Subject: Stroke harvester head for our 8 t excavator

We thin conifer stands with an 8 t excavator and want to offer contractors a stroke harvester head for it. One operator must fell a tree, strip its branches, measure the stem and cut it to length from the cab. We expect to sell 12 a year, at a middle price.

The trees weigh up to 400 kg and measure up to 400 mm at the cut. We use the stem down to 80 mm. The head must come upright to a standing tree and then lay it down. Each stroke should clear 800 mm of stem. We want 35 kN of thrust from the stroke's drive, and the outward stroke done within 1.5 s. Please tell us how much of the thrust reaches the knives.

The head should be in the 600 kg class. With everything that hangs below the boom it may weigh 750 kg at most. Drawn in, it must fit a 2 m space on the trailer, hoses included.

The boom ends in a fork with two 20 mm cheeks, 97 mm apart, bored for a 25 mm pin. The excavator gives 180 bar and 100 L/min through 3/4 inch pressure and return lines and a 3/8 inch drain. A separate valve with two lines is free for turning the head. There is 24 V, fused at 10 A, and a measuring computer in the cab that switches the valves.

The head works in rain, mud and frost, and is dragged against stumps. Junctions and sensors must be sealed to IP67. If the operator presses stop, the tree must stay held. Bar and chain must be changeable in the forest with hand tools.

# The design

**What the tree and the excavator set**

- Hanging load: up to 660 kg of head and a 400 kg tree, (660 + 400) × 9.81 = 10.4 kN.
- Stall: a thick branch stops the knives while the stroke pushes with 35 kN, far below the beam.
- Oil: 180 bar and 100 L/min fix force and speed together.
- Twelve heads a year pay for no moulds or dies. The structure is cut plate, folded sheet and standard tube, welded.

**Decisions**

1. **The grapples stay on the frame and the knives travel.** Grapples hold the stem while a telescopic beam pushes the knives along it. Then the knives hold and the beam draws the stem in. With the grapples on the beam instead, the stem would be held about 1.2 m from the saw even with the beam in. On the frame, the rear tine is about 240 mm from the chain.

2. **A 50 mm stroke cylinder inside the beam.** It gives 1,963 mm² × 18 MPa = 35.3 kN, and 100 L/min moves it at 0.85 m/s, so 800 mm takes 0.94 s. A 40 mm bore gives only 22.6 kN. A 63 mm bore needs 1.5 s before any slowing down. The 36 mm rod halves the return area, so a 2:1 valve spool draws in at about the same speed on 50 L/min, with 17 kN. If the whole 2,060 mm extended length were only rod, it would buckle at 40 kN; the barrel makes it stiffer. Split acetal guides in the beam's tail keep the barrel straight.

3. **A 150 mm square tube slides in a 180 mm one, both S355 with 8 mm walls.** Bronze pads and 1 mm shims fill the gap and leave 0.5 mm of play. At full stroke the pad centres are 247 mm apart. The knives' tips stand 432 mm below the beam's axis on a thin stem and about 670 mm on a 400 mm one. With friction of 0.1, a stall on the thick stem leaves the knives 35.3 / (1 + 0.2 × 670/247) = 23 kN, and each loaded pad bears 23 × 670/247 = 62 kN, or 11 MPa. On a thin stem the knives get 26 kN, and with the beam in about 32 kN. A longer overlap would save thrust but lengthen the head.

4. **Each knife has its own cylinder.** One cylinder with a timing link would keep the knives centred on the head, but a crooked stem isn't centred. Two 40 mm cylinders on one valve let each knife find the bark. Each cylinder's base is a collar on the other knife's boss, which saves a bracket. At 22.6 kN on an 85 mm lever they give up to 1.9 kN·m. An accumulator lets the knives give way over knots. Their spool valve leaks, so a pilot check valve ahead of the accumulator traps the oil that closes them. A hand valve empties the accumulator before anyone works on the knives. The tips open to about 450 mm and close on 62 mm.

5. **The grapples share one cylinder and a timing link.** Here the stem must be centred for the saw. Two tines on one side pass one on the other. A 63 mm bore gives 56 kN. Its lever falls to 49 mm on the near arm when shut and to 29 mm on the far arm when open. The timing link adds the two arms, so either one can always call on about 5 kN·m. The whole tree on one tip needs 3.9 kN × 0.537 m = 2.1 kN·m. The far arm's tube is 80 mm across with a 44 mm bore. Its 60 mm waist, which clears the cylinder, carries half the torque, and its 70 mm tail, which drives the timing link, can carry all of it. They then see about 75 and 79 MPa of shear. The tail's 8 mm grease hole raises that about fourfold at its edge; its fatigue life is to be worked out.

6. **Two tilt cylinders stand outside the link's legs.** The hood with the valves fills the space between the legs, so one central cylinder would have to pass through it. Two 50 mm cylinders push with 71 kN. Their lever is 59 mm with the beam level (4.2 kN·m), 61 mm fully up, but only 28 mm at the lower stop (2.0 kN·m). Relief valves let a falling tree take the head down.

7. **The saw reaches 640 mm from its pivot.** The pivot stands 405 mm to one side of the stem's centre. The far side of a 400 mm stem is 605 mm away, so a reach of 600 mm would leave a strip uncut. A 9.8 cm³ motor drives the sprocket directly: 9.8 × 18 / 2π = 28 N·m at about 10,000 rpm. The bar parks in a box of 6 and 8 mm wear plate.

8. **The head hangs on two free pins and a bought rotator.** The rotator is rated for 4.5 t against 1.06 t hanging, and turns with 1.1 kN·m. Its shaft is cross-pinned into the link.

9. **A toothed wheel measures the stem.** A spring presses it on, and it follows the bark 42 mm each way: 243 mm × sin 10°. An encoder on its shaft reports to the cab.

**Plate, pins and what they ask of the shape**

- Grapple plates, saw box, decks and carrier plates: 450 HB wear steel, because they scrape on bark and stumps.
- Tilt link, beams and brackets: S355, cut, and folded where a bend saves a seam.
- The carrier's cheeks and ribs, with the bridge and shoulders that tie them: S690QL, welded with filler as strong. In S355, a stall on one knife would come within a tenth of the yield.
- Main pivots: plates bored loose, then welded on a mandrel through the holes. The 40 mm pins have 0.25 mm of play for what misalignment is left.
- Pins: 42CrMo4, turned, induction hardened and ground, in bronze bushes or reamed holes.
- Hoods and oil tank: 3 mm DC01 sheet.
- Bought: cylinders, rotator and hanger, saw motor, bar, chain, valves, manifolds, accumulator, hoses and electrics.

**Hoses and cable**

- Pressure, return and drain arch from the link into the front hood, with slack for the tilt.
- A rolling loop beside the beam feeds the knives and lies down in a tray on the carrier.
- One cable runs to a sealed junction box. All loads return by a common 0 V, so a core that chafes to the frame starts nothing.

**Order of assembly**

1. Weld frame, link, carrier and arms; finish the bush seats, ream the small pin holes, paint, and press in the bushes.
2. Fit the stroke cylinder and the knives to the inner beam.
3. Pin the grapples, their cylinder and the timing link to the frame, then the measuring arm.
4. Slide in the beam, pin the cylinder's tail and bolt on the pad keepers.
5. Fit the oil tank, then saw motor, body, bar and chain.
6. Fit valves, hoses and junction box, then the hoods.
7. Fit the link, tilt cylinders, rotator and hanger, then the supply hoses.

For service, the main hood lifts off with the head upright. The accumulator's hand valve is reached under the hood's rubber skirt. Holes in the saw guard let a key and a socket reach the sprocket and bar screws.

**Check against the brief**

- 400 mm at the cut: met; 640 mm of reach against 605, and the knives open to about 450 mm.
- 80 mm top: met; knives close on 62 mm, grapples on 70 mm.
- 400 kg tree: grip torque met at the worst lever, 5 against 2.1 kN·m; a long stem's leverage is to be worked out and the welded structure load tested.
- 800 mm stroke: met; beam and cylinder both travel 800 mm.
- 35 kN at the drive: not shown; 35.3 kN before seal friction. If a test gives less than 35, the bore must grow. The knives get about 32 kN with the beam in. Fully out they get 26 kN on a thin stem and 23 kN on a 400 mm one, and less if the load sits to one side or the grapples let the stem slip; their hold is to be worked out.
- Outward stroke in 1.5 s: 0.94 s at full speed; the time with ramp and end cushion is to be tested.
- Upright to a tree: not met by the tilt alone. Empty and fully tilted, the beam is estimated to hang at 80°; whether the grip can draw it the last 10° is to be worked out.
- Laying it down: the relief valves' setting is still open.
- Mass: specified as 600 kg, or 632.5 kg with rotator and hanger. The parts add up to an estimate of about 660 kg hanging. Both are within 750 kg; to be weighed.
- 2 m on the trailer: met, about 1.77 m over the hose loop.
- Boom fork: the 24.9 mm pin and 95 mm hanger fit, but one cheek needs a small stop for the flat of the pin's head. It isn't in the model yet, and we must ask you whether it may be welded on before the head is hung.
- Oil and 24 V: met; the load is at most 8 A on the 10 A fuse.
- IP67: box, connector, encoder and switches are ordered with that rating; the valve plugs and oil pump have none yet and must get it. The whole is to be tested.
- Tree held on stop: a pilot check valve traps the grapples' oil; to be tested. Not met while the beam draws the stem in, because then only the knives hold it. A pilot check valve traps their oil too, but whether that grip holds 400 kg is still to be worked out and tested.
- Bar and chain in the forest: the screws can be reached with hand tools and the bar leaves by the box's open side; the chain tensioner's check valve traps its oil, so it needs a release screw before it can be pushed back.
- Frost and stumps: not shown; the steel's toughness grade and the seals must suit your lowest temperature, and knocks on the sheet tank are to be tested.
- Price: not costed; to be done before release.

Weak spots still open:

- The top knife has a radius of 150 mm, so stems over 300 mm ride on its tips. On a 400 mm stem its middle stands 25 mm off the bark; the radius must grow.
- Full tilt is allowed only with the beam in, because the link would meet the knife carrier. The beam-in switch answers 95 mm early, so the computer must wait for the stroke's end.

One risk is still open: a stall on one knife is estimated to put about 320 MPa into a corner of the carrier, whose ribs and cheeks hold the tree while the beam draws in. S355 would yield there at about 350 MPa; the S690QL yields at 690 MPa. But a stronger steel doesn't make the seams last longer. How many stalls they stand is to be worked out before release, and the corner gets strain gauges on the first head.

design.py (build123d, millimetres) builds the pieces and their assembly, and ends with product, the parts list, where each made piece names the folder of its shop programs. Its other words: bodies: what moves as one, the first standing still; joins: how the copies of a body hold; joints: a tree, each at 0 in the pose drawn; stops: copies that meet at the end of a range; loops: pins that close a linkage; couples: gears, screws, belts and cables; springs: their two ends; cables: drawn only; order: each copy with the way it comes from, and how far; show: about six seconds of the product at work; stands: false if it is held, hung or bolted down; mounted: what a wall, door or bench holds; part_of: the larger machine; carries: the load of its use; yearly: how many are made in a year; spec: the ratings, loads, sizes and flows of such a product; drives: what moves each axis; tools: tool points with their payload. Part 1 of 5:

FILE: design.py
"""Stroke harvester head, 600 kg class: fells, delimbs, measures and crosscuts.

Sizes count from the tilt pivot: x runs along the stem toward the saw, y across it, z up.
"""
import math
from itertools import combinations

from build123d import *


HANG, DIP = 755.6, 15.8
PLAY, PRESS, SLIP = 0.1, 0.07, 0.3  # pin under its bore, of which a pressed bush takes half; bush over its seat; a cut hole over what is welded into it
MAIN_PLAY = 0.25  # of the 40 mm pins, whose plates are bored loose and welded on a mandrel
FLOAT = 0.6  # a circlip or a pin's washer off what it keeps
MAIN_PIN, PIN, SMALL_PIN = 40, 25, 20
BUSH_D, BUSH_L, SMALL_BUSH_D = 46, 40, 32
CLEAR = {5: 5.5, 6: 6.6, 8: 9, 10: 11, 12: 13.5}  # clearance holes
WASHER = {8: (8.4, 16, 1.6), 10: (10.5, 20, 2), 12: (13, 24, 2.5), 20: (21, 37, 3)}  # ISO 7089
HEXAGON = {8: (13, 5.3, 6.8), 10: (16, 6.4, 8.4), 12: (18, 7.5, 10.8), 20: (30, 12.5, 18)}  # across flats, ISO 4017 head, ISO 4032 nut
GROOVE, GROOVE_W, CLIP_T, PIN_END = {20: 19, 25: 23.9}, 1.3, 1.2, 4  # DIN 471
PIN_HEAD, GREASE_AT, NIPPLE_THREAD = 5, 50, 10  # a drilled pin lets its grease out 50 from the head
HANG_HEAD, HANG_HEAD_D, HANG_FLATS = 8, 40, 32  # the three pins that the head hangs on
HANG_THREAD, HANG_END, HANG_LOCK, WASHER_SEAT, RELIEF_D, RELIEF_W = 20, 42, 33, 2.5, 16.4, 4  # from their shoulder: the M20 end, and the spring pin behind its nut
BOOM_LUG_T = 20  # each cheek of the excavator's boom fork
PIN_THREAD, STUD_THREAD, TANK_THREAD, MAGNET_THREAD, RING_THREAD = 25, 20, 18, 10, 14  # depths of blind threads
FLAG_T, FLAG_REACH = 6, 55
JIG_HOLE = 7  # holds a plate while it is bored

# Telescopic beam
BEAM_Z, OUTER, INNER, BEAM_WALL, BEAM_R = -70, 180, 150, 8, 12
BEAM_TOP, BEAM_LOW = BEAM_Z + OUTER / 2, BEAM_Z - OUTER / 2
MOUTH_X, WALL_X, WALL_T = -592, 562, 8
NOSE_X, TAIL_X, SIGHT_HOLE = -840, 445, (-572, 32)
STROKE, STROKE_OUT = 800, 60  # as drawn the beam is 60 out
STROKE_FRONT, STROKE_REAR = -790, 530  # the cylinder's pins
COLLAR_X, COLLAR_T, COLLAR_W, COLLAR_H, KEEPER_T = -600, 15, 250, 230, 8
KEEPER_BOLTS = [(108, -65), (108, 65), (62, -102), (62, 102)]
PAD_T, PAD_W, PAD_L, PAD_LIP, LIP_T, BUTTON_D, BUTTON_H, BUTTON_STEP = 5.75, 100, 56, 14, 6, 20, 8, 56  # greased bronze pads, short so that they stand 247 apart at full stroke
SHIM_T, TAIL_PAD_X = 1, TAIL_X - 30  # the shims are chosen to leave the inner beam 0.5 of play
TAIL_RIB_X, TAIL_RIB_T, TAIL_RIB_GAP, TAIL_RIB_BORE = TAIL_X - 48, 20, 48, 74  # two ribs back the tail pads; the stroke cylinder's eye and gland pass between them
GUIDE_T, GUIDE_W, GUIDE_GAP, GUIDE_PLAY, GUIDE_BOLTS = 20, 120, 24, 1, [(-42, 50), (42, 50)]
BOSS_T, DOUBLER_T = 10, 6
SWITCH_D, SWITCH_Y, SWITCH_LEAD = 18, 62, 95  # the stroke's switches see the inner beam's tail 95 before each end
SWITCH_SPOTS = [(TAIL_X + STROKE_OUT - STROKE + SWITCH_LEAD, 1), (TAIL_X + STROKE_OUT - SWITCH_LEAD, -1)]  # x; on the beam or under it
STEM_Y, STEM_D, STEM_FOOT, GROMMET_D = 45, 28, 40, 34  # two stems bring the stroke cylinder's ports out through the beam

# Decks and tilt lugs
DECK_Z, DECK_T = -50, 10
RAIL_Y, RAIL_T = 211, 8
INNER_LUG_Y, INNER_LUG_T, OUTER_LUG_Y, OUTER_LUG_T, RAM_LUG_Y, RAM_LUG_T = 214, 12, 250, 15, 295, 12
RAM_FOOT, PIVOT_FLAG, RAM_FLAG = (89, 41), 204, 253  # the rod's pin; the ways that the two flags point
DECK_WAYS = [(195, 150, 66), (312, 150, 54)]  # for the chain-oil hose and the grapples' hoses
HOSE_BOSS_AT, HOSE_BOSS, HOSE_STEP, DECK_END_AT = (-555, 130), (34, 64, 25), 30, (-175, -130)  # where the knives' and the encoder's hoses pass the deck
DECK_GUSSET_X, DECK_GUSSET_Y, DECK_GUSSET_LOW = -30, 270, BEAM_LOW - 32  # under the tilt lugs
DECK_SLOT, SLOT_R = (443, 147, 82, 86), 18
LEAD_CLIPS, CLIP_Y = (-130, 60, 290), 112

# Tilt link: u is across the rotator's axis, w along it
LEAN, ROTATOR_U = 13, 80
LEG_Y, LEG_T, LEG_TOP, LINK_T, LINK_R = 228, 20, 505, 6, 14
CROWN_Y, WAIST_W, CROWN_W, ARCH_W, APEX_Y = 109, 700, 865, 455, 45
FACE_X, BACK_U, TOP_W, TOP_T, BRIM_TOP = 218, 214, 870, 12, 917
BEAK_U, BEAK_LOW, TIP_U, TIP_Y, TIP_LOW, TIP_FOLD, TIP_TOP = 24, 836, -90, 26, 856, TOP_W + TOP_T, 896  # the beak, from its root to its tip
EAVE = math.tan(math.radians(31))
RAM_HEAD, RAM_Y, RAM_EYE = (188, 464), 280, 28
STUD_D, STUD_FILLET, STUD_COLLAR = 35, 3, 64
LEG_JIG_HOLES = [(70, 22), (112, 190)]
STOP_ANGLE, STOP_R, STOP_T, STOP_L, STOP_W = 37, 492, 10, 44, 36  # the ear's pad, from w
TILT_UP, TILT_DOWN = 104, 17  # up until the link all but meets the knife carrier
SOCKET_D, SHAFT_D, SOCKET_W, SOCKET_TOP, CROSS_W = 95, 69, 805, 890, 838
BRACKET_T, BRACKET_BOLTS, BULKHEAD_U = 6, [(158, -60), (158, 60)], 295
BULKHEADS = [(-68, 29, 26.4, 85), (-10, 29, 26.4, 52), (42, 18, 16.7, 32)]  # y, hose, thread (G3/4, G3/8), height
LOCK_NUT_T, SWIVEL_GAP, SWIVEL_SOCKET = 10, 2, 20  # under the bracket: a lock nut, then the hose's own nut, which seats on the stub's nose
GLAND_Y, TEE_W, TEST_THREAD, TEST_TAIL = 80, 765, 12, 24
TEST_POINTS = [(184, -68, 240), (184, -34, 180), (212, -56, 285), (186, 4, 172)]  # u, y and heading of the gauge couplings: pressure, both tilt lines and return
EYE_W, BOOM_W = 1222, 1342

# Hood
HOOD_T, HOOD_R, HOOD_Y, ROOF_Y, SHOULDER, HOOD_TOP = 3, 3, 205, 146, 203, 288
SEAM_X, SEAM_GAP, HOOD_LOW, HOOD_HEM = -155, 4, DECK_Z, 35
BROW_X, CHEEK_X, SNOUT_X, SNOUT_Y, SNOUT_TOP, SNOUT_LOW, CHEEK_LOW = -345, -331, -483, 160, 177, 25, 48
SLOPE_X, SLOPE_RUN, SLOPE_END = 438, 100, 558
HOOD_BOLTS, HOOD_SLOT, SLOPE_BOLT = (-191, -128), 15, (38, 150)
FLAP_BOLT, SNOUT_BOLT, SKIRT_STUDS, RUBBER_T = (-312, 64), (132, 44), [(200, 54), (360, 54), (520, 54)], 4

# Grapples; a tine's sizes count from its pin
GRAPPLE_Y, GRAPPLE_Z, GRAPPLE_FRONT, GRAPPLE_REAR, CHEEK_T = 250, -278, 40, 380, 12
TUBE_D, TUBE_BORE, TUBE_X, TUBE_L = 60, 44, 53, 326
FAR_TUBE_D, FAR_TAIL_D, FAR_STEP, WAIST_L, WAIST_RAMP = 80, 70, 222, 20, 22  # the far tube takes the cylinder's whole torque to its tine
TUBE_NIPPLE, FAR_NIPPLE, BOSS_NIPPLE = 50, 245, 124  # from each tube's front end
TINE_W, RIB_T, STRIP_T, TINE_X = 94, 10, 6, (58, 280, 169)  # two near tines and the far one
TINE_BACK, TINE_BACK_R, TINE_FACE, TINE_FACE_R = (285, -15), 350, (328, -47), 271
GRAPPLE_LEVER, NEAR_LUG, FAR_LUG, NEAR_FLAG, FAR_FLAG = 80, 114, 88, 128, 90
GRAPPLE_CRANK, GRAPPLE_CRANKS, CRANK_FLAGS = 70, (90, -62), (-100, 110)
GRAPPLE_OPEN, GRAPPLE_SHUT = 63.5, 30.5  # 650 between the tips; shut on a 70 mm stem
LINK_PLATE, LINK_EYE, LINK_FORK, LINK_JIG = 25, 26, 27, 60  # each eye of the timing link runs between two cranks
BED_Z, BED_T, BED_Y = -346, 8, 90  # the stem line: both beds, the carrier's plates and the top knife lie on it
STEADY_X, STEADY_T, STEADY_DEEP, STEADY_H, STEADY_BOLT, STEADY_PLAY, POST_T = 196, 40, 45, 106, 42, 0.6, 15
TANK_T, TANK_X, TANK_Y, TANK_Z = 3, (61, 375), (-297, -210), (-162, DECK_Z - DECK_T - 3)
TANK_BOLTS, FILLER, LEVEL_PLUG = [(175, -226), (285, -226)], (338, -232), (84, -92)

# Knives; a knife's sizes count from its pin
KNIFE_Y, KNIFE_Z, CARRIER_FRONT, CARRIER_REAR, REAR_T = 200, -318, -880, -617, 15
CARRIER_Z, CARRIER_T, NOSE_CHEEK_T, GUSSET_X = -202, 12, 15, -737
DEFLECTOR_Y, DEFLECTOR_TOP, DEFLECTOR_END = 161, -93, -682
SHOULDER_Z, SHOULDER_FALL, SHOULDER_T, SHOULDER_L, SHOULDER_ARCH = -140, 21, 10, 170, 122  # the sloping shoulders: their underside at the cheek, and down the slope to their tips and to their arch
CARRIER_RIB_T, BRIDGE_T = 20, 25  # ribs behind the deflectors carry the rear plate
HOSE_WINDOW = (-657, 197, 54, 60)  # for the knives' hoses
TRAY_X, TRAY_Y, TRAY_T, TRAY_LIP = (-622, -322), (166, 226), 3, 16
KNIFE_BOSS_D, KNIFE_BOSS_X, KNIFE_BOSS_L, KNIFE_RING_D, KNIFE_RING_L = 70, -867, 249, 80, 18
KNIFE_COLLAR_D, KNIFE_COLLAR_L, KNIFE_JOURNAL_L, KNIFE_JOURNAL_PLAY = 88, 72, 74, 0.15  # each knife's cylinder has a collar for its base eye, which rides on the other knife's boss
BLADE_AT, BLADE_R, BLADE_T, BLADE_W, BLADE_FROM, BLADE_TO, BEVEL, EDGE_LAND = (300, -28), 180, 10, 100, 195, 300, 30, 1
BLADE_X, KNIFE_RIB_AT, KNIFE_RIB_T, KNIFE_BACK, KNIFE_BACK_R = (-728, -834), 52, 25, (268, 92), 338
KNIFE_LEVER, KNIFE_LUG, KNIFE_LUG_T, KNIFE_LUG_R, KNIFE_FORK, KNIFE_FORK_IN, KNIFE_FLAG = 85, 105, 20, 27, 40, 47, 122  # the fork's middle stands 47 from the boss's end
KNIFE_OPEN, KNIFE_SHUT = 68.5, 16  # 450 between the tips; shut on a 62 mm stem
WEB_T, WEB_W = 20, 84  # carries the blade on to the boss
TOP_BLADE_R, TOP_BLADE_ARC, TOP_BLADE_W, TOP_BASE_T = 150, 116, 105, 12
TOP_BLADE_Z = BED_Z - 1 - TOP_BLADE_R  # its edge stands 1 proud of the stem line
TOP_BOLTS = [(-95, -300), (-42, -270), (42, -270), (95, -300)]

# Measuring wheel; the arm's sizes count from its pin
ARM_AT, ARM_Y, ARM_T, ARM_LUG_Y, ARM_LIFT = (5, -270), 45, 8, 55, 10  # the wheel follows the stem 42 each way from the stem line
WHEEL_AT, WHEEL_R, WHEEL_TEETH, DISC_T, DISC_STEP, DISC_BORE, DISC_PCD = (-243, -20), 56, 20, 6, 22, 40, 66
TOOTH_H, HUB_FLANGE_D = 9, 88
HOUSING_D, HOUSING_L, HOUSING_PCD, CAP_L = 70, 22, 56, 60
SPRING_X, SPRING_D, SPRING_WIRE, SPRING_SEAT, SPRING_FREE = -58, 42, 7, -254, 116

# Saw; the body's sizes count from the sprocket, along the bar
SAW_AT, SAW_PARK, SAW_SWING = (405, -530), 116.5, 94
GUARD_X, GUARD_T, BOX_R = 711, 6, 18
HUB_X, HUB_D, JOURNAL_D, SAW_BUSH_D, MOTOR_SPIGOT, MOTOR_BOLT, HUB_PCD, RING_PCD = 550, 180, 90, 100, 100, 70, 156, 70
BODY_X, BODY_T, BODY_L, BODY_W, BODY_R, WAY_W, WAY_DEEP, WAY_FROM, WAY_R = 573, 24, 170, 108, 66, 70, 8, 56, 9  # short enough to pass a 440 mm stem
SAW_PRESS, JOURNAL_PLAY, THRUST_PLAY, SAW_GREASE = 0.09, 0.18, 0.1, 120  # the journal's play is 0.1 once the bush is pressed
SLIDE_FROM, SLIDE_L, SLIDE_NECK, GIB_T, GIB_BOLTS = 106, 64, 50, 6, (116, 156)
SLIDE_STOP, STOP_PIN_D, STOP_PIN_L, STOP_PIN_PROUD, SLIDE_IN, SLIDE_OUT = (140, 15), 10, 20, 6, 8, 12  # a dowel in a slot keeps the slide when the chain is off
BAR_X, BAR_T, BAR_L, BAR_BOLTS, CLAMP_T, SPROCKET_R, NOSE_R, CHAIN_H = 617, 6, 640, (120, 156), 10, 39, 32, 8
SAW_CRANK, SAW_CRANK_ANGLE, SAW_ANCHOR, SAW_RAM_X = 95, -22, (355, -171), 612
HOME_R, HOME_LAG, WALL_WAY = 147, 18, (162, 104, 82)  # the home switch sees the body's trailing edge
HOSE_EYE_AT, HOSE_EYE_OUT, HOSE_EYE_D = (310, -130), 22, 30  # keeps the saw's two thin hoses off the chain
WING_Y, WING_T, BUFFER_H = 210, 8, 50
BUFFER_ANGLE, BUFFER_Y = LEAN + STOP_ANGLE + TILT_DOWN, 246

# Valves and electrics under the hood
FOOT_T, MANIFOLD_X, MANIFOLD_Y, MANIFOLD_H, MANIFOLD_BOLTS, FOOT_BOLT_Y = 12, (-180, 268), 65, 80, (-12, 246), 42
SMALL_VALVES, STROKE_VALVE = (-132, 122, 174), -65  # tilt, knives, grapples; stroke
ACCUMULATOR_X, ACCUMULATOR_D, ACCUMULATOR_H, ACCUMULATOR_THREAD = 246, 95, 160, 18  # lets the knives give way over knots
KNIFE_CHECK, HAND_VALVE = (122, 40), (205, 30)  # x and height on the manifold's near face: the knives' pilot check, and the valve that empties the accumulator
SAW_BLOCK_X, SAW_VALVE, SAW_BLOCK_BOLTS = (318, 446), 382, (330, 434)
SADDLE_X, SADDLE_Z, INLET_X, INLET_Y, INLET_Z, INLET_L = (-328, -228), 97, -280, (-52, -6, 34), 54, 70  # pressure, return and drain come down through a saddle on the beam
VALVE_HOLES = {3: (31, 40.5, 5, 22), 5: (46, 54, 6, 30)}  # ISO 4401 sizes 03 and 05: the pattern, its screw and grip
BOX_AT, BOX_LEAN, BOX_SIZE, BOX_PLATE, BOX_PLATE_T, BOX_STAY_Y = (-378, 0, 105), 40, (120, 200, 70), (90, 200), 8, 56
BOARD_SIZE, BOARD_R, BOARD_T = (92, 160), 3, 1.6
BOARD_HOLES = [(x, y) for x in (-41, 41) for y in (-75, 0, 75)]
BOX_FEET, LID_SCREWS = (60, 178), (104, 184)
PUMP_AT = (355, -150)


def polar(r, angle, centre=(0, 0)):
    return (centre[0] + r * math.cos(math.radians(angle)), centre[1] + r * math.sin(math.radians(angle)))


def outline(*corners):
    """A face through corners (x, y), or (x, y, radius) where the corner is rounded."""
    ends, edges = [], []
    for before, here, after in zip(corners[-1:] + corners[:-1], corners, corners[1:] + corners[:1]):
        p = Vector(*here[:2])
        a, b = (Vector(*before[:2]) - p).normalized(), (Vector(*after[:2]) - p).normalized()
        half, r = math.radians(a.get_angle(b)) / 2, here[2] if len(here) > 2 else 0
        ends.append((p + a * r / math.tan(half), p + b * r / math.tan(half)))
        if r:
            edges.append(Edge.make_three_point_arc(ends[-1][0], p + (a + b).normalized() * (r / math.sin(half) - r), ends[-1][1]))
    edges += [Edge.make_line(a[1], b[0]) for a, b in zip(ends, ends[1:] + ends[:1]) if (a[1] - b[0]).length > 1e-6]
    return upward(edges)


def upward(edges):
    face = Face(Wire.combine(edges)[0])
    return face if face.normal_at().Z > 0 else -face


def both_sides(*half):
    """The corners of an outline that is symmetric about x = 0, from those of its right half."""
    return (*half, *[(-c[0], *c[1:]) for c in reversed(half) if c[0]])


def taper(a, ra, b, rb):
    """Two round ends joined by their tangents."""
    way = math.degrees(math.atan2(b[1] - a[1], b[0] - a[0]))
    side = math.degrees(math.acos((ra - rb) / math.dist(a, b)))
    first = [polar(ra, way + k, a) for k in (side, 180, -side)]
    second = [polar(rb, way + k, b) for k in (-side, 0, side)]
    return upward([Edge.make_three_point_arc(*first), Edge.make_line(first[2], second[0]), Edge.make_three_point_arc(*second), Edge.make_line(second[2], first[0])])


def arc(centre, r, start, end):
    return Edge.make_three_point_arc(*[polar(r, a, centre) for a in (start, (start + end) / 2, end)])


def chain_of(*parts):
    """A face bounded by arcs and points in turn, with straight lines between them."""
    ends = [(p @ 0, p @ 1) if isinstance(p, Edge) else (Vector(*p), Vector(*p)) for p in parts]
    return upward([p for p in parts if isinstance(p, Edge)] + [Edge.make_line(a[1], b[0]) for a, b in zip(ends, ends[1:] + ends[:1])])


def band(centre, r, t, start, end):
    return chain_of(arc(centre, r, start, end), arc(centre, r + t, end, start))


def holes(d, *spots):
    with Locations(*spots):
        Circle(d / 2, mode=Mode.SUBTRACT)


def grid(dx, dy, centre=(0, 0)):
    return [(centre[0] + i * dx / 2, centre[1] + j * dy / 2) for i in (-1, 1) for j in (-1, 1)]


def ring_of(count, d, start=0, centre=(0, 0)):
    return [polar(d / 2, start + 360 * k / count, centre) for k in range(count)]


def rod(d, a, b, mode=Mode.ADD):
    """A round bar, or a drilling, from a to b."""
    add(Solid.make_cylinder(d / 2, (Vector(b) - Vector(a)).length, Plane(origin=a, z_dir=Vector(b) - Vector(a))), mode=mode)


def drilling(d, a, b):
    rod(d, a, b, Mode.SUBTRACT)


def block(x, y, z, mode=Mode.ADD):
    add(Solid.make_box(x[1] - x[0], y[1] - y[0], z[1] - z[0], Plane((x[0], y[0], z[0]))), mode=mode)


def hexagon(flats, z0, z1):
    add(Solid.extrude(Pos(0, 0, z0) * outline(*ring_of(6, flats / math.cos(math.pi / 6))), (0, 0, z1 - z0)))


def turn(*profile, mode=Mode.ADD):
    """Revolves a profile of (diameter, z), or (diameter, z, radius) where the corner is rounded, about z."""
    revolve(Plane.XZ * outline(*[(d / 2, *rest) for d, *rest in profile]), Axis.Z, mode=mode)


def tapped(d, z, way, deep):
    """A blind tapped hole from the face at z, with its drill's point."""
    core, floor = d - PITCH[d], z + way * (deep + 3 * PITCH[d])
    turn((0, z), (d, z), (d, z + way * deep), (core, z + way * deep), (core, floor), (0, floor + way * 0.3 * core), mode=Mode.SUBTRACT)


PITCH = {3: 0.5, 5: 0.8, 6: 1, 8: 1.25, 10: 1.5, 12: 1.75, 16: 2, 20: 2.5}


def normal(ring):
    return sum((a.cross(b) for a, b in zip(ring, ring[1:] + ring[:1])), Vector()).normalized()


def folded(t, r, toward, *facets):
    """Sheet of thickness t on flat facets, bent with inner radius r where two share an edge. It lies on that side of the first facet which looks toward."""
    rings = [[Vector(p) for p in facet] for facet in facets]
    if normal(rings[0]).dot(Vector(toward)) < 0:
        rings[0].reverse()
    sides = lambda ring: list(zip(ring, ring[1:] + ring[:1]))
    bends = []
    for i, j in combinations(range(len(rings)), 2):
        if any(side in sides(rings[j]) for side in sides(rings[i])):
            rings[j].reverse()
        bends += [(i, k, j, sides(rings[j]).index((b, a))) for k, (a, b) in enumerate(sides(rings[i])) if (b, a) in sides(rings[j])]
    normals, solids = [normal(ring) for ring in rings], []
    for i, k, j, m in bends:
        a, b = sides(rings[i])[k]
        along, angle = (b - a).normalized(), normals[i].get_angle(normals[j])
        inward = {i: normals[i].cross(along), j: along.cross(normals[j])}
        radius = r if inward[j].dot(normals[i]) < 0 else -(r + t)
        back = abs(radius) * math.tan(math.radians(angle / 2))

        def reach(n, corner, step):
            p, q = rings[n][corner % len(rings[n])], rings[n][(corner + step) % len(rings[n])]
            return (p + (q - p) * back / (q - p).dot(inward[n]) - a).dot(along)

        start, end = max(reach(i, k, -1), reach(j, m + 1, 1)), min(reach(i, k + 1, 1), reach(j, m, -1))
        for n, corner, s in ((i, k, start), (i, k + 1, end), (j, m, end), (j, m + 1, start)):
            rings[n][corner % len(rings[n])] = a + along * s + inward[n] * back
        p, q = sides(rings[i])[k]
        section = Face(Wire.make_polygon([p, q, q + normals[i] * t, p + normals[i] * t]))
        solids.append(Solid.revolve(section, angle, Axis(p - normals[i] * radius, normals[i].cross(normals[j]))))
    solids += [Solid.extrude(Face(Wire.make_polygon(ring)), n * t) for ring, n in zip(rings, normals)]
    return solids[0].fuse(*solids[1:]).clean()


def strip(*stations):
    """The facets of a strip that runs through stations (x from, x to, y, z)."""
    return [[(a[0], *a[2:]), (a[1], *a[2:]), (b[1], *b[2:]), (b[0], *b[2:])] for a, b in zip(stations, stations[1:])]


def facet_plane(facet, toward):
    ring = [Vector(p) for p in facet]
    n = normal(ring)
    return Plane(origin=ring[0], x_dir=ring[1] - ring[0], z_dir=n if n.dot(Vector(toward)) > 0 else -n)


def flat(facet, toward):
    """A facet's outline in its own plane."""
    return outline(*[tuple(facet_plane(facet, toward).to_local_coords(Vector(p)))[:2] for p in facet])


def other(p):
    """The same place on the other side of the head."""
    return (p[0], -p[1], *p[2:])


def across(x, y=0, z=0):
    """The place of a piece that is drawn in y and z, from x on."""
    return Location(Plane(origin=(x, y, z), x_dir=(0, 1, 0), z_dir=(1, 0, 0)))


def twin(plane, t):
    """The places of a flat piece of thickness t and of its twin on the other side."""
    o, x, z = (Vector(other(tuple(v))) for v in (plane.origin, plane.x_dir, plane.z_dir))
    return [Location(plane), Location(Plane(origin=o + z * t, x_dir=x, z_dir=-z))]


def flanks(y, t, x=0, z=0):
    """The near and far places of a piece that is drawn in x and z, from y outward."""
    return twin(Plane(origin=(x, -y, z), x_dir=(1, 0, 0), z_dir=(0, -1, 0)), t)


def aim(at, way, x_dir=None):
    return Location(Plane(origin=at, x_dir=x_dir, z_dir=way))


def pair(at, way):
    return [aim(at, way), aim(other(tuple(at)), other(tuple(way)))]


def strut(a, b, pin):
    """The place of a cylinder or link that runs from a to b."""
    way = (Vector(b) - Vector(a)).normalized()
    return Location(Plane(origin=a, x_dir=way, z_dir=way.cross(Vector(pin))))


def spot(place, *p):
    return tuple((place * Pos(*p)).position)


X, Y, Z = (1, 0, 0), (0, 1, 0), (0, 0, 1)
FORE, NEAR, DOWN = (-1, 0, 0), (0, -1, 0), (0, 0, -1)
LINK, HANGING = Rot(0, LEAN, 0), Pos(0, 0, HANG) * Rot(0, -DIP, 0)



def beam_section(size):
    RectangleRounded(size, size, BEAM_R)
    RectangleRounded(size - 2 * BEAM_WALL, size - 2 * BEAM_WALL, BEAM_R - BEAM_WALL, mode=Mode.SUBTRACT)


def make_outer_beam():
    with BuildPart() as beam:
        with BuildSketch(Plane.YZ.offset(MOUTH_X)):
            beam_section(OUTER)
        extrude(amount=WALL_X - MOUTH_X)
        drilling(PIN, (STROKE_REAR, -OUTER, 0), (STROKE_REAR, OUTER, 0))
        for y in (-STEM_Y, STEM_Y):
            drilling(GROMMET_D, (STROKE_REAR, y, 0), (STROKE_REAR, y, OUTER))
        for x, side in SWITCH_SPOTS:
            drilling(SWITCH_D, (x, SWITCH_Y, 0), (x, SWITCH_Y, side * OUTER))
    return beam.part


def make_collar():
    with BuildPart() as collar:
        with BuildSketch():
            RectangleRounded(COLLAR_W, COLLAR_H, 18)
            RectangleRounded(OUTER + SLIP, OUTER + SLIP, BEAM_R, mode=Mode.SUBTRACT)
            for angle in (0, 90):  # notches for the pads' lips
                Rectangle(OUTER + 2 * (PAD_LIP - SHIM_T - BEAM_WALL + SLIP), PAD_W + 2 * SLIP, angle, mode=Mode.SUBTRACT)
            holes(8, *[(s * y, z) for y, z in KEEPER_BOLTS for s in (-1, 1)])
        extrude(amount=COLLAR_T)
    return collar.part


def make_pad_keeper():
    y, z, window = COLLAR_W / 2 - 2, COLLAR_H / 2 - 2, INNER / 2 + 3
    with BuildPart() as keeper:
        with BuildSketch():
            add(outline((1, z), (y, z, 16), (y, -z, 16), (1, -z), (1, -window), (window, -window, 10), (window, window, 10), (1, window)))
            holes(CLEAR[8], *KEEPER_BOLTS)
        extrude(amount=KEEPER_T)
    return keeper.part


def make_doubler():
    x = COLLAR_X + COLLAR_T
    with BuildPart() as doubler:
        with BuildSketch():
            add(outline((x, DECK_Z - DECK_T), (x + 88, DECK_Z - DECK_T), (x + 88, BEAM_LOW + BEAM_R, 62), (x, BEAM_LOW + BEAM_R)))
        extrude(amount=DOUBLER_T)
    return doubler.part


def make_pin_boss():
    with BuildPart() as boss:
        with BuildSketch():
            Circle(26)
            holes(PIN, (0, 0))
        extrude(amount=BOSS_T)
    return boss.part


def make_deck():
    x, y = COLLAR_X + COLLAR_T, OUTER / 2
    with BuildPart() as deck:
        with BuildSketch():
            add(outline((x, -y), (498, -y), (498, -204, 8), (322, -204, 10), (302, -242, 10), (162, -242, 10), (142, -315, 10), (45, -315, 10), (30, -274, 10),
                        (-90, -274, 10), (-225, -RAIL_Y, 20), (-570, -RAIL_Y), (x, -COLLAR_W / 2)))
            for u, v, d in DECK_WAYS:
                holes(d, (u, -v))
            with Locations((DECK_SLOT[0], -DECK_SLOT[1])):
                RectangleRounded(*DECK_SLOT[2:], SLOT_R, mode=Mode.SUBTRACT)
            with Locations(other(HOSE_BOSS_AT)):
                RectangleRounded(HOSE_BOSS[0] + SLIP, HOSE_BOSS[1] + SLIP, 8, mode=Mode.SUBTRACT)
            holes(12, DECK_END_AT)
            holes(CLEAR[10], *TANK_BOLTS)
            holes(8, *PUMP_BOLTS)
            holes(5, *[(u, -CLIP_Y) for u in LEAD_CLIPS])
        extrude(amount=DECK_T)
    return deck.part


PUMP_BOLTS = [(PUMP_AT[0], PUMP_AT[1] + s * 34) for s in (-1, 1)]


def make_deck_gusset():  # reaches round the beam's corner to the wheel lug
    top, y, lug = DECK_Z - DECK_T, OUTER / 2, ARM_LUG_Y + CHEEK_T
    with BuildPart() as gusset:
        with BuildSketch():
            add(outline((-y, top), (-DECK_GUSSET_Y, top), (-DECK_GUSSET_Y, top - 14), (-y - 20, DECK_GUSSET_LOW, 30), (-lug, DECK_GUSSET_LOW), (-lug, BEAM_LOW), (-y, BEAM_LOW, BEAM_R)))
        extrude(amount=CHEEK_T)
    return gusset.part


BOSS_PORTS = [(0, -HOSE_STEP / 2), (0, HOSE_STEP / 2)]


def make_hose_boss():  # two G1/4 ways through the far deck
    with BuildPart() as boss:
        with BuildSketch():
            RectangleRounded(*HOSE_BOSS[:2], 8)
            holes(PORT, *BOSS_PORTS)
        extrude(amount=HOSE_BOSS[2])
    return boss.part


def make_rail():
    with BuildPart() as rail:
        with BuildSketch():
            add(outline((-567, -68), (-245, -68), (-245, -32, 8), (-268, -7, 8), (-567, -7)))
            holes(13, (-500, -34))
        extrude(amount=RAIL_T)
    return rail.part


def make_hood_tab():
    with BuildPart() as tab:
        with BuildSketch():
            add(outline((-218, DECK_Z), (-101, DECK_Z), (-101, 26, 20), (-218, 26, 20)))
            holes(12, *[(x, 0) for x in HOOD_BOLTS])
        extrude(amount=12)
    return tab.part


def make_inner_lug():
    with BuildPart() as lug:
        with BuildSketch():
            add(outline((-62, DECK_Z), (62, DECK_Z), (42, 42, 36), (-42, 42, 36)))
            holes(MAIN_PIN, (0, 0))
        extrude(amount=INNER_LUG_T)
    return lug.part


def make_outer_lug():
    with BuildPart() as lug:
        with BuildSketch():
            add(outline((-80, DECK_Z), (128, DECK_Z), (124, 72, 30), (62, 72, 24), (52, 40, 8), (-22, 42, 36), (-80, -18, 15)))
            holes(MAIN_PIN, (0, 0))
            holes(PIN, RAM_FOOT)
            holes(10, polar(FLAG_REACH, PIVOT_FLAG))
        extrude(amount=OUTER_LUG_T)
    return lug.part


def make_ram_lug():
    with BuildPart() as lug:
        with BuildSketch():
            add(outline((54, DECK_Z), (132, DECK_Z), (122, 72, 30), (57, 72, 30)))
            holes(PIN, RAM_FOOT)
            holes(10, polar(FLAG_REACH, RAM_FLAG, RAM_FOOT))
        extrude(amount=RAM_LUG_T)
    return lug.part


GRAPPLE_FLAG_BOLTS = [(s * GRAPPLE_Y, GRAPPLE_Z + FLAG_REACH) for s in (-1, 1)]


def make_grapple_plate(shoulder, bolt):
    top, y = DECK_Z - DECK_T, OUTER / 2
    with BuildPart() as plate:
        with BuildSketch():
            add(outline(*both_sides((y, BEAM_LOW, BEAM_R), (y, top), (shoulder, top), (322, -238, 40), (306, -336, 48), (215, -336, 40), (178, -314, 20), (BED_Y, BED_Z))))
            holes(MAIN_PIN, (-GRAPPLE_Y, GRAPPLE_Z), (GRAPPLE_Y, GRAPPLE_Z))
            holes(bolt, *GRAPPLE_FLAG_BOLTS)
        extrude(amount=CHEEK_T)
    return plate.part


def make_front_grapple_plate():
    return make_grapple_plate(292, 10)


def make_rear_grapple_plate():
    return make_grapple_plate(197, JIG_HOLE)


POST_Y = GRAPPLE_Y - STEADY_DEEP - POST_T


def make_stem_bed():
    x = GRAPPLE_FRONT + CHEEK_T
    with BuildPart() as bed:
        with BuildSketch():
            add(outline((x, -BED_Y), (GRAPPLE_REAR, -BED_Y), (GRAPPLE_REAR, BED_Y), (x, BED_Y)))
        extrude(amount=BED_T)
    return bed.part


def make_steady_post():
    with BuildPart() as post:
        with BuildSketch():
            add(outline((-38, DECK_Z - DECK_T), (38, DECK_Z - DECK_T), (24, GRAPPLE_Z - 58, 10), (-24, GRAPPLE_Z - 58, 10)))
            holes(10, (0, GRAPPLE_Z - STEADY_BOLT), (0, GRAPPLE_Z + STEADY_BOLT))
        extrude(amount=POST_T)
    return post.part


def make_rear_bed():
    x, side = (GRAPPLE_REAR + CHEEK_T, WALL_X), [(168, -264), (168, -312), (BED_Y, BED_Z + 6)]
    with BuildPart() as bed:
        add(folded(6, LINK_R, Y, *strip(*[(*x, *corner) for corner in both_sides(*side)])))
    return bed.part


def make_wall_gusset():
    with BuildPart() as gusset:
        with BuildSketch():
            add(outline((430, -128), (WALL_X, -128), (WALL_X, -248), (515, -240, 20), (432, -168, 10)))
        extrude(amount=8)
    return gusset.part


def make_wheel_lug():
    with BuildPart() as lug:
        with BuildSketch():
            add(outline((-34, BEAM_LOW), (GRAPPLE_FRONT, BEAM_LOW), (GRAPPLE_FRONT, -304), (-28, -304, 30)))
            holes(PIN, ARM_AT)
        extrude(amount=CHEEK_T)
    return lug.part


def make_spring_post():
    with BuildPart() as post:
        d = SPRING_D - 2 * SPRING_WIRE - 3
        turn((0, 0), (d, 0), (d, 17), (d - 6, 20), (0, 20))
    return post.part


def make_manifold_foot():
    with BuildPart() as foot:
        with BuildSketch():
            RectangleRounded(44, 146, 6)
            holes(10, (0, -FOOT_BOLT_Y), (0, FOOT_BOLT_Y))
        extrude(amount=FOOT_T)
    return foot.part


def make_box_plate():
    with BuildPart() as plate:
        with BuildSketch():
            RectangleRounded(*BOX_PLATE, 8)
            holes(6, *grid(*BOX_FEET))
        extrude(amount=BOX_PLATE_T)
    return plate.part


BOX = Pos(*BOX_AT) * Rot(0, -BOX_LEAN, 0)


def make_box_stay():
    low, high = [spot(BOX, s * BOX_PLATE[0] / 2, 0, -BOX_PLATE_T)[::2] for s in (-1, 1)]
    with BuildPart() as stay:
        with BuildSketch():
            add(outline((low[0], BEAM_TOP), (high[0], BEAM_TOP), high, low))
        extrude(amount=BOX_PLATE_T)
    return stay.part


def make_inlet_saddle():  # its elbows slide into slots from behind
    y, z = OUTER / 2, SADDLE_Z - BRACKET_T
    with BuildPart() as saddle:
        add(folded(BRACKET_T, LINK_R, NEAR, *strip((*SADDLE_X, -y, DECK_Z), (*SADDLE_X, -y, z), (*SADDLE_X, y, z), (*SADDLE_X, y, DECK_Z))))
        with BuildSketch(Plane.XY.offset(z)):
            for v, (_, _, thread, _) in zip(INLET_Y, BULKHEADS):
                add(taper((INLET_X, v), math.ceil(thread) / 2, (SADDLE_X[1], v), math.ceil(thread) / 2))
        extrude(amount=BRACKET_T, mode=Mode.SUBTRACT)
    return saddle.part


# ---- Saw box

HUB_BOLTS = [polar(HUB_PCD / 2, a) for a in (60, 120, 240, 300)]
HOME_AT = polar(HOME_R, SAW_PARK - HOME_LAG, SAW_AT)


def make_saw_wall():
    with BuildPart() as wall:
        with BuildSketch():
            add(outline((-160, 186, 10), (-WING_Y - WING_T, 152), (-WING_Y - WING_T, -60, 60), (-238, -205, 40), (-178, -320, 20), (-BED_Y, BED_Z, 40), (185, BED_Z, 90), (284, -440, 120), (290, -648, 30),
                        (545, -648, 30), (626, -540, 30), (405, -110, 100), (258, 186, 10)))
            add(outline((-8, 34, 10), (104, 34, 10), (52, 118, 24), (-8, 118, 24)), mode=Mode.SUBTRACT)  # window
            with Locations((20, BEAM_Z + 15)):
                SlotOverall(74, 52, rotation=90, mode=Mode.SUBTRACT)  # sight hole
            holes(WALL_WAY[2], WALL_WAY[:2])
            holes(110 + SLIP, SAW_AT)
            holes(8, *[(SAW_AT[0] + y, SAW_AT[1] + z) for y, z in HUB_BOLTS])
            holes(CLEAR[12], *[(SAW_AT[0] + s * MOTOR_BOLT, SAW_AT[1]) for s in (-1, 1)])
            holes(SMALL_PIN, SAW_ANCHOR)
            holes(SWITCH_D, HOME_AT)
            holes(16, (252, -283))
        extrude(amount=WALL_T)
    return wall.part


def make_saw_guard():
    with BuildPart() as guard:
        with BuildSketch():
            add(outline((-137, 133, 4), (345, -648, 25), (545, -648, 40), (626, -540, 40), (405, -110, 100), (252, 133, 4)))
            with Locations((300, -287)):
                SlotOverall(30, 16, rotation=90, mode=Mode.SUBTRACT)
            holes(20, SAW_AT)  # keys and a socket reach the sprocket's, the ring's and the bar's screws through these
            holes(14, *[(SAW_AT[0] + y, SAW_AT[1] + z) for y, z in RING_BOLTS])
            holes(28, *[polar(u, SAW_PARK, SAW_AT) for u in BAR_BOLTS])
        extrude(amount=GUARD_T)
    return guard.part


ROOF_SLOPE, ROOF_Z = 18, 172
ROOF = Location(Plane(origin=(WALL_X + WALL_T, 0, ROOF_Z), x_dir=(math.cos(math.radians(ROOF_SLOPE)), 0, -math.sin(math.radians(ROOF_SLOPE))), z_dir=(math.sin(math.radians(ROOF_SLOPE)), 0, math.cos(math.radians(ROOF_SLOPE)))))


def make_saw_roof():
    length = (GUARD_X - WALL_X - WALL_T - GUARD_T * math.sin(math.radians(ROOF_SLOPE))) / math.cos(math.radians(ROOF_SLOPE))
    with BuildPart() as roof:
        with BuildSketch():
            add(outline((0, -158), (length, -135), (length, 246), (0, 246)))
        extrude(amount=GUARD_T)
    return roof.part


def make_shot_guard():
    x = (WALL_X + WALL_T, GUARD_X)
    with BuildPart() as guard:
        add(folded(GUARD_T, BOX_R, Y, *strip((*x, 240, 122), (*x, 392, -118), (*x, 610, -538), (*x, 538, -634), (*x, 356, -634))))
    return guard.part


def make_motor_guard():
    near, far, low = SAW_AT[0] - 101, SAW_AT[0] + 101, SAW_AT[1] - 104
    with BuildPart() as guard:
        sides = [[(470, y, low), (WALL_X, y, low), (WALL_X, y, -485), (385, y, -485), (398, y, -585)] for y in (near, far)]
        add(folded(GUARD_T, LINK_R, NEAR, sides[0], *strip((470, WALL_X, near, low), (470, WALL_X, far, low)), sides[1]))
        drilling(18, (488, near - 10, SAW_AT[1]), (488, far + 10, SAW_AT[1]))
    return guard.part


def make_hose_eye():
    r = HOSE_EYE_D / 2 + 7
    with BuildPart() as eye:
        with BuildSketch():
            add(chain_of((-HOSE_EYE_OUT, -r), arc((0, 0), r, -90, 90), (-HOSE_EYE_OUT, r)))
            holes(HOSE_EYE_D, (0, 0))
        extrude(amount=WALL_T)
    return eye.part


def make_wing():
    with BuildPart() as wing:
        with BuildSketch():
            add(outline((WALL_X, 150), (482, 200, 6), (440, 160, 10), (428, 98, 10), (480, 14, 10), (535, -22, 20), (WALL_X, -40)))
        extrude(amount=WING_T)
    return wing.part


def make_stop_vee():
    with BuildPart() as vee:
        add(folded(8, 18, DOWN, *strip((0, 38, 444, 100), (0, 38, 484, 36), (0, 38, 542, 86))))
    return vee.part


BUFFER_WAY = (-math.cos(math.radians(BUFFER_ANGLE)), 0, math.sin(math.radians(BUFFER_ANGLE)))
BUFFER_SEAT = Plane(origin=Vector(STOP_R * BUFFER_WAY[2], -BUFFER_Y, -STOP_R * BUFFER_WAY[0]) - Vector(BUFFER_WAY) * BUFFER_H, x_dir=Y, z_dir=BUFFER_WAY)


def make_buffer_lug():
    root = BUFFER_Y - WING_Y - WING_T
    with BuildPart() as lug:
        with BuildSketch():
            add(outline((root, -28), (root, 28), (-26, 28, 25), (-26, -28, 25)))
            holes(CLEAR[10], (0, 0))
        extrude(amount=10)
    return lug.part


SLOPE_WAY = Vector(SLOPE_RUN, 0, SHOULDER - HOOD_TOP).normalized()
SLOPE_LOW = HOOD_TOP + (SLOPE_END - SLOPE_X) * (SHOULDER - HOOD_TOP) / SLOPE_RUN
SLOPE = Plane(origin=(SLOPE_END, 0, SLOPE_LOW), x_dir=-SLOPE_WAY, z_dir=(-SLOPE_WAY.Z, 0, SLOPE_WAY.X))
SLOPE_BOLTS = [(SLOPE_BOLT[0], s * SLOPE_BOLT[1]) for s in (-1, 1)]


def make_hood_ledge():
    root = (SLOPE_END - WALL_X) / SLOPE_WAY.X
    with BuildPart() as ledge:
        with BuildSketch():
            add(outline((root, -158), (SLOPE_BOLT[0] - 8, -172, 8), (60, -172, 8), (60, 172, 8), (SLOPE_BOLT[0] - 8, 172, 8), (root, 158)))
            holes(10, *SLOPE_BOLTS)
        extrude(amount=10)
    return ledge.part


# ---- Hoods and skirts; the main hood lifts off when the head stands upright

def hood_facets(side, chamfer, top):
    near = [[(x, -HOOD_Y, z) for x, z in side], [(chamfer[0], -HOOD_Y, SHOULDER), (chamfer[1], -HOOD_Y, SHOULDER), (top[1], -ROOF_Y, HOOD_TOP), (top[0], -ROOF_Y, HOOD_TOP)]]
    return [*near, *strip((*top, -ROOF_Y, HOOD_TOP), (*top, ROOF_Y, HOOD_TOP)), *[[other(p) for p in facet] for facet in reversed(near)]]


def make_main_hood():
    x, rear = SEAM_X + SEAM_GAP / 2, SLOPE_X + SLOPE_RUN
    side = [(x, HOOD_LOW), (135, HOOD_LOW), (160, HOOD_HEM), (SLOPE_END, HOOD_HEM), (SLOPE_END, SLOPE_LOW), (rear, SHOULDER), (x, SHOULDER)]
    with BuildPart() as hood:
        add(folded(HOOD_T, HOOD_R, NEAR, *hood_facets(side, (x, rear), (x, SLOPE_X))))
        drilling(CLEAR[12], (HOOD_BOLTS[1], -300, 0), (HOOD_BOLTS[1], 300, 0))
    return hood.part


def make_hood_slope():
    long, short = (SLOPE_END - SLOPE_X) / SLOPE_WAY.X, (SLOPE_END - SLOPE_X - SLOPE_RUN) / SLOPE_WAY.X
    with BuildPart() as slope:
        with BuildSketch():
            half = [(0, HOOD_Y), (short, HOOD_Y), (long, ROOF_Y)]
            add(outline(*half, *[other(c) for c in reversed(half)]))
            holes(CLEAR[10], *SLOPE_BOLTS)
        extrude(amount=HOOD_T)
    return slope.part


def make_front_hood():
    x = SEAM_X - SEAM_GAP / 2
    side = [(x, HOOD_LOW), (x, SHOULDER), (CHEEK_X, SHOULDER), (CHEEK_X, CHEEK_LOW), (-263, CHEEK_LOW - 3), (-263, HOOD_LOW)]
    with BuildPart() as hood:
        add(folded(HOOD_T, HOOD_R, NEAR, *hood_facets(side, (CHEEK_X, x), (BROW_X, x))))
        with BuildSketch(Plane.XZ):  # slots let it settle on the decks
            add(taper((HOOD_BOLTS[0], 0), CLEAR[12] / 2, (HOOD_BOLTS[0], HOOD_SLOT), CLEAR[12] / 2))
        extrude(amount=300, both=True, mode=Mode.SUBTRACT)
        drilling(CLEAR[8], (FLAP_BOLT[0], -300, FLAP_BOLT[1]), (FLAP_BOLT[0], 300, FLAP_BOLT[1]))
        with BuildSketch(Plane.XY.offset(HOOD_TOP)):  # hose opening
            add(outline((x, -85), (x, 85), (-325, 85, 30), (-325, -85, 30)))
        extrude(amount=HOOD_T, mode=Mode.SUBTRACT)
    return hood.part


SET_BACK = 0.2  # a slanted edge ends so much short at a bend
SNOUT_SIDE = [(CHEEK_X, -HOOD_Y, CHEEK_LOW), (SNOUT_X, -SNOUT_Y, SNOUT_LOW), (SNOUT_X, -SNOUT_Y, SNOUT_TOP), (CHEEK_X, -HOOD_Y, SHOULDER)]
SNOUT = Plane(origin=(CHEEK_X, -HOOD_Y, 0), x_dir=(SNOUT_X - CHEEK_X, HOOD_Y - SNOUT_Y, 0), z_dir=(HOOD_Y - SNOUT_Y, CHEEK_X - SNOUT_X, 0))  # looks inward
SNOUT_HOLE, SNOUT_OUT = SNOUT.from_local_coords((*SNOUT_BOLT, 0)), -SNOUT.z_dir
BROW = [(BROW_X + SET_BACK, -ROOF_Y, HOOD_TOP), (BROW_X + SET_BACK, ROOF_Y, HOOD_TOP), (SNOUT_X, SNOUT_Y, SNOUT_TOP), (SNOUT_X, -SNOUT_Y, SNOUT_TOP)]
CORNER = [(CHEEK_X, -HOOD_Y, SHOULDER), (BROW_X, -ROOF_Y, HOOD_TOP), (SNOUT_X, -SNOUT_Y, SNOUT_TOP)]


def make_hood_nose():
    face = [*SNOUT_SIDE[1:3], other(SNOUT_SIDE[2]), other(SNOUT_SIDE[1])]
    with BuildPart() as nose:
        add(folded(HOOD_T, HOOD_R, NEAR, SNOUT_SIDE, face, [other(p) for p in SNOUT_SIDE]))
        for place in pair(SNOUT_HOLE, SNOUT_OUT):
            drilling(CLEAR[8], spot(place, 0, 0, -1), spot(place, 0, 0, HOOD_T + 1))
    return nose.part


def make_facet(facet, toward, t):
    with BuildPart() as sheet:
        with BuildSketch():
            add(flat(facet, toward))
        extrude(amount=t)
    return sheet.part


def make_hood_brow():
    return make_facet(BROW, Z, HOOD_T)


def make_hood_corner():
    return make_facet(CORNER, NEAR, HOOD_T)


def make_flap(corners, d, *spots):
    with BuildPart() as flap:
        with BuildSketch():
            add(outline(*corners))
            holes(d, *spots)
        extrude(amount=RUBBER_T)
    return flap.part


def make_side_flap():
    return make_flap([(CHEEK_X + 1, -44), (-250, -44), (-250, 82), (CHEEK_X + 1, 82)], CLEAR[8], FLAP_BOLT)


def make_nose_flap():
    return make_flap([(1, -44), (152, -44), (152, 62), (1, 82)], CLEAR[8], SNOUT_BOLT)


def make_skirt():
    return make_flap([(140, -44), (SLOPE_END - 3, -44), (SLOPE_END - 3, 72), (140, 72)], 17, *SKIRT_STUDS)


# ---- Chain-oil tank

TANK_CORNER = [(300, TANK_Y[0], TANK_Z[1]), (TANK_X[1], -235, TANK_Z[1]), (TANK_X[1], -235 - 62 * 45 / 75, TANK_Z[0]), (345, TANK_Y[0], TANK_Z[0])]
TANK_END = [TANK_CORNER[1], (TANK_X[1], TANK_Y[1], TANK_Z[1]), (TANK_X[1], TANK_Y[1], TANK_Z[0]), TANK_CORNER[2]]
TANK_FRONT = [(TANK_X[0], y, z) for y, z in ((TANK_Y[0], TANK_Z[1]), (TANK_Y[1], TANK_Z[1]), (TANK_Y[1], TANK_Z[0]), (TANK_Y[0], TANK_Z[0]))]
TANK_PATCH = [Vector(TANK_CORNER[k]) + (Vector(TANK_CORNER[1]) - TANK_CORNER[0]).normalized() * shift for k, shift in enumerate((2, 0, 0, 2))]
TANK_BOSS_D, NECK_D = 22, 28

def make_tank_shell():
    a, b = TANK_FRONT, TANK_CORNER
    with BuildPart() as shell:
        add(folded(TANK_T, HOOD_R, NEAR, [a[0], b[0], b[3], a[3]], [a[0], b[0], b[1], TANK_END[1], a[1]], [a[3], b[3], b[2], TANK_END[2], a[2]]))
        for d, (x, y) in [(NECK_D, FILLER), *[(TANK_BOSS_D, p) for p in TANK_BOLTS]]:
            drilling(d + SLIP, (x, y, TANK_Z[1] - 1), (x, y, 0))
        drilling(NECK_D + SLIP, (LEVEL_PLUG[0], TANK_Y[0] + 1, LEVEL_PLUG[1]), (LEVEL_PLUG[0], -400, LEVEL_PLUG[1]))
    return shell.part


TANK_OUTLET = (300, TANK_Y[1], TANK_Z[0] + 22)


def make_tank_back():
    with BuildPart() as back:
        add(folded(TANK_T, HOOD_R, FORE, TANK_FRONT, [*TANK_FRONT[1:3], TANK_END[2], TANK_END[1]]))
        drilling(NECK_D + SLIP, Vector(TANK_OUTLET) - Y, Vector(TANK_OUTLET) + (0, 9, 0))
    return back.part


def make_tank_corner():
    return make_facet(TANK_PATCH, NEAR, TANK_T)


def make_tank_end():
    return make_facet(TANK_END, X, TANK_T)


def make_tank_boss():
    with BuildPart() as boss:
        turn((0, 0), (TANK_BOSS_D - 1, 0), (TANK_BOSS_D, -0.5), (TANK_BOSS_D, -29), (TANK_BOSS_D - 2, -30), (0, -30))
        tapped(10, 0, -1, TANK_THREAD)
    return boss.part


NECK_L, NECK_PROUD, NECK_THREAD = 18, 12, 16


def make_tank_neck():
    with BuildPart() as neck:
        turn((NECK_THREAD, 0), (NECK_D - 1, 0), (NECK_D, -0.5), (NECK_D, 0.5 - NECK_L), (NECK_D - 1, -NECK_L), (NECK_THREAD, -NECK_L))
    return neck.part


# ---- Tilt link, drawn in u, y and w

STOP = Plane(origin=(STOP_R * math.sin(math.radians(STOP_ANGLE)), -LEG_Y, STOP_R * math.cos(math.radians(STOP_ANGLE))),
             x_dir=(math.sin(math.radians(STOP_ANGLE)), 0, math.cos(math.radians(STOP_ANGLE))), z_dir=(-math.cos(math.radians(STOP_ANGLE)), 0, math.sin(math.radians(STOP_ANGLE))))
ARM_OUT, LINK_REAR = LEG_Y + LEG_T - LINK_T, BACK_U + 2 * LINK_T


def link_front(w):
    """u of the link's front edge, which stands a land ahead of its face plate."""
    return (FACE_X - w * math.sin(math.radians(LEAN))) / math.cos(math.radians(LEAN)) - 7


def make_link_leg():
    seat = [tuple(STOP.from_local_coords((s * STOP_L / 2, 0, STOP_T)))[::2] for s in (1, -1)]
    with BuildPart() as leg:
        with BuildSketch():
            add(outline((-42, -66, 42), (146, 30, 20), (196, 290, 70), (272, 320, 10), seat[1], seat[0], (236, 470, 30), (LINK_REAR, LEG_TOP), (link_front(LEG_TOP), LEG_TOP), (42, 68, 40), (-42, 30, 40)))
            holes(BUSH_D, (0, 0), RAM_HEAD)
            holes(JIG_HOLE, *LEG_JIG_HOLES)
        extrude(amount=LEG_T)
    return leg.part


def make_stop_pad():
    with BuildPart() as pad:
        with BuildSketch():
            add(outline((-STOP_L / 2, 0), (STOP_L / 2, 0), (STOP_L / 2, -STOP_W, 8), (-STOP_L / 2, -STOP_W, 8)))
        extrude(amount=STOP_T)
    return pad.part


def eave(w):
    return CROWN_Y - (w - CROWN_W) * EAVE


def make_link_side(side=-1):
    foot, waist = [(u, side * ARM_OUT, LEG_TOP) for u in (link_front(LEG_TOP), LINK_REAR)], [(u, side * CROWN_Y, WAIST_W) for u in (LINK_REAR, link_front(WAIST_W))]
    cheek = [(u, side * CROWN_Y, w) for u, w in ((BEAK_U, BEAK_LOW), (BEAK_U, CROWN_W), (165, CROWN_W), (LINK_REAR, 795))]
    brim = [(u, side * eave(w), w) for u, w in ((160, 880), (BEAK_U, BRIM_TOP))]
    with BuildPart() as skin:
        add(folded(LINK_T, LINK_R, (0, side, 0), waist + cheek, foot + waist, cheek[1:3] + brim))
    return skin.part


def make_near_link_side():
    return make_link_side(-1)


def make_far_link_side():
    return make_link_side(1)


def make_link_soffit():
    with BuildPart() as soffit:
        add(folded(LINK_T, LINK_R, DOWN, *strip(*[(link_front(w), LINK_REAR, y, w) for y, w in ((-LEG_Y, ARCH_W), (-APEX_Y, WAIST_W), (APEX_Y, WAIST_W), (LEG_Y, ARCH_W))])))
    return soffit.part


KNEE_W = LEG_TOP + (ARM_OUT - LEG_Y) * (WAIST_W - LEG_TOP) / (ARM_OUT - CROWN_Y)


def make_link_face():
    low, high = [lambda w, x=x: (w - x * math.sin(math.radians(LEAN))) / math.cos(math.radians(LEAN)) for x in (FACE_X, FACE_X + LINK_T)]
    under = both_sides((LEG_Y, low(ARCH_W)), (APEX_Y, low(WAIST_W)))
    over = [(LEG_Y, high(KNEE_W)), (CROWN_Y, high(WAIST_W)), (CROWN_Y, high(858)), (52, high(858)), (52, high(792), 12)]
    with BuildPart() as face:
        with BuildSketch():
            add(outline(*both_sides(*over), *reversed(under)))
        extrude(amount=LINK_T)
    return face.part


TEE_BOLTS = [(-20, TEE_W), (20, TEE_W)]


def make_link_back():
    with BuildPart() as back:
        with BuildSketch():
            add(outline(*both_sides((APEX_Y, WAIST_W), (LEG_Y, ARCH_W), (LEG_Y, KNEE_W), (CROWN_Y, WAIST_W), (CROWN_Y, 792))))
            holes(6, *TEE_BOLTS)
        extrude(amount=LINK_T)
    return back.part


def make_link_top():
    half = [(TIP_U, TIP_Y, LINK_R), (BEAK_U, eave(TIP_FOLD)), (174, eave(TIP_FOLD), 10)]
    with BuildPart() as top:
        with BuildSketch():
            add(outline(*half, *[other(c) for c in reversed(half)]))
            holes(SOCKET_D + SLIP, (ROTATOR_U, 0))
            holes(10, *BRACKET_BOLTS)
        extrude(amount=TOP_T)
    return top.part


BEAK_SIDE = [(BEAK_U, -CROWN_Y, BEAK_LOW), (TIP_U, -TIP_Y, TIP_LOW), (TIP_U, -TIP_Y, TIP_FOLD), (BEAK_U, -CROWN_Y, CROWN_W)]
BEAK_BRIM = [BEAK_SIDE[3], BEAK_SIDE[2], (TIP_U, (TIP_TOP - TIP_FOLD) * EAVE - TIP_Y, TIP_TOP), (BEAK_U, -eave(BRIM_TOP), BRIM_TOP)]


def make_link_nose():
    tip = [*BEAK_SIDE[1:3], other(BEAK_SIDE[2]), other(BEAK_SIDE[1])]
    with BuildPart() as nose:
        add(folded(LINK_T, LINK_R, NEAR, BEAK_SIDE, tip, [other(p) for p in BEAK_SIDE]))
    return nose.part


def make_beak_brim():
    return make_facet(BEAK_BRIM, NEAR, LINK_T)


def make_rotator_socket():  # takes the 69 mm shaft of a 4.5 t rotator
    top = SOCKET_TOP - SOCKET_W
    with BuildPart() as socket:
        turn((SHAFT_D + 2, 0), (SOCKET_D, 0), (SOCKET_D, top), (SHAFT_D + 2, top), (SHAFT_D, top - 1), (SHAFT_D, 1))
        drilling(PIN, (-SOCKET_D, 0, CROSS_W - SOCKET_W), (SOCKET_D, 0, CROSS_W - SOCKET_W))
    return socket.part


def make_pin_stop():  # the flat of the cross pin's head lies against it
    low = CROSS_W + HANG_FLATS / 2 + SLIP
    with BuildPart() as stop:
        with BuildSketch():
            add(outline(*both_sides((HANG_HEAD_D / 2, low), (HANG_HEAD_D / 2, TOP_W))))
        extrude(amount=HANG_HEAD)
    return stop.part


STUD_SHOULDER = RAM_Y - RAM_EYE / 2 - 0.5 - LEG_Y - LEG_T
STUD_L = STUD_SHOULDER + RAM_EYE + 1


def make_ram_stud():  # welded round its collar and round its chamfered seat
    with BuildPart() as stud:
        turn((0, -LEG_T), (BUSH_D - 10, -LEG_T), (BUSH_D - PLAY, 5 - LEG_T), (BUSH_D - PLAY, 0), (STUD_COLLAR, 0), (STUD_COLLAR, STUD_SHOULDER),
             (STUD_D - PLAY, STUD_SHOULDER, STUD_FILLET), (STUD_D - PLAY, STUD_L - 1), (STUD_D - 2, STUD_L), (0, STUD_L))
        tapped(10, STUD_L, -1, STUD_THREAD)
    return stud.part


def make_hose_bracket():
    with BuildPart() as bracket:
        with BuildSketch():
            half = [(136, 82, 8), (200, 82, 20), (250, 108, 20), (345, 108, 20), (400, 30, 15)]
            add(outline(*half, *[other(c) for c in reversed(half)]))
            holes(CLEAR[10], *BRACKET_BOLTS)
            for y, _, thread, _ in BULKHEADS:
                holes(math.ceil(thread), (BULKHEAD_U, y))
            holes(20, (BULKHEAD_U, GLAND_Y))
            holes(TEST_THREAD, *[(u, y) for u, y, _ in TEST_POINTS])
        extrude(amount=BRACKET_T)
    return bracket.part


# ---- Inner beam and knife carrier

QUARTERS = [Rot(90 * k, 0, 0) for k in range(4)]


def make_inner_beam():
    with BuildPart() as beam:
        with BuildSketch(Plane.YZ.offset(NOSE_X)):
            beam_section(INNER)
        extrude(amount=TAIL_X - NOSE_X)
        drilling(PIN, (STROKE_FRONT, -INNER, 0), (STROKE_FRONT, INNER, 0))
        drilling(20, (SIGHT_HOLE[0], -INNER, SIGHT_HOLE[1]), (SIGHT_HOLE[0], INNER, SIGHT_HOLE[1]))
        for v in (-BUTTON_STEP / 2, BUTTON_STEP / 2):
            drilling(BUTTON_D, (TAIL_PAD_X, -INNER, v), (TAIL_PAD_X, INNER, v))
            drilling(BUTTON_D, (TAIL_PAD_X, v, -INNER), (TAIL_PAD_X, v, INNER))
    return beam.part


def make_mouth_pad():  # its lip lies between the beam's end and the keeper
    with BuildPart() as pad:
        block((0, PAD_L), (-PAD_W / 2, PAD_W / 2), (0, PAD_T))
        block((0, LIP_T), (-PAD_W / 2, PAD_W / 2), (PAD_T, PAD_T + PAD_LIP))
    return pad.part
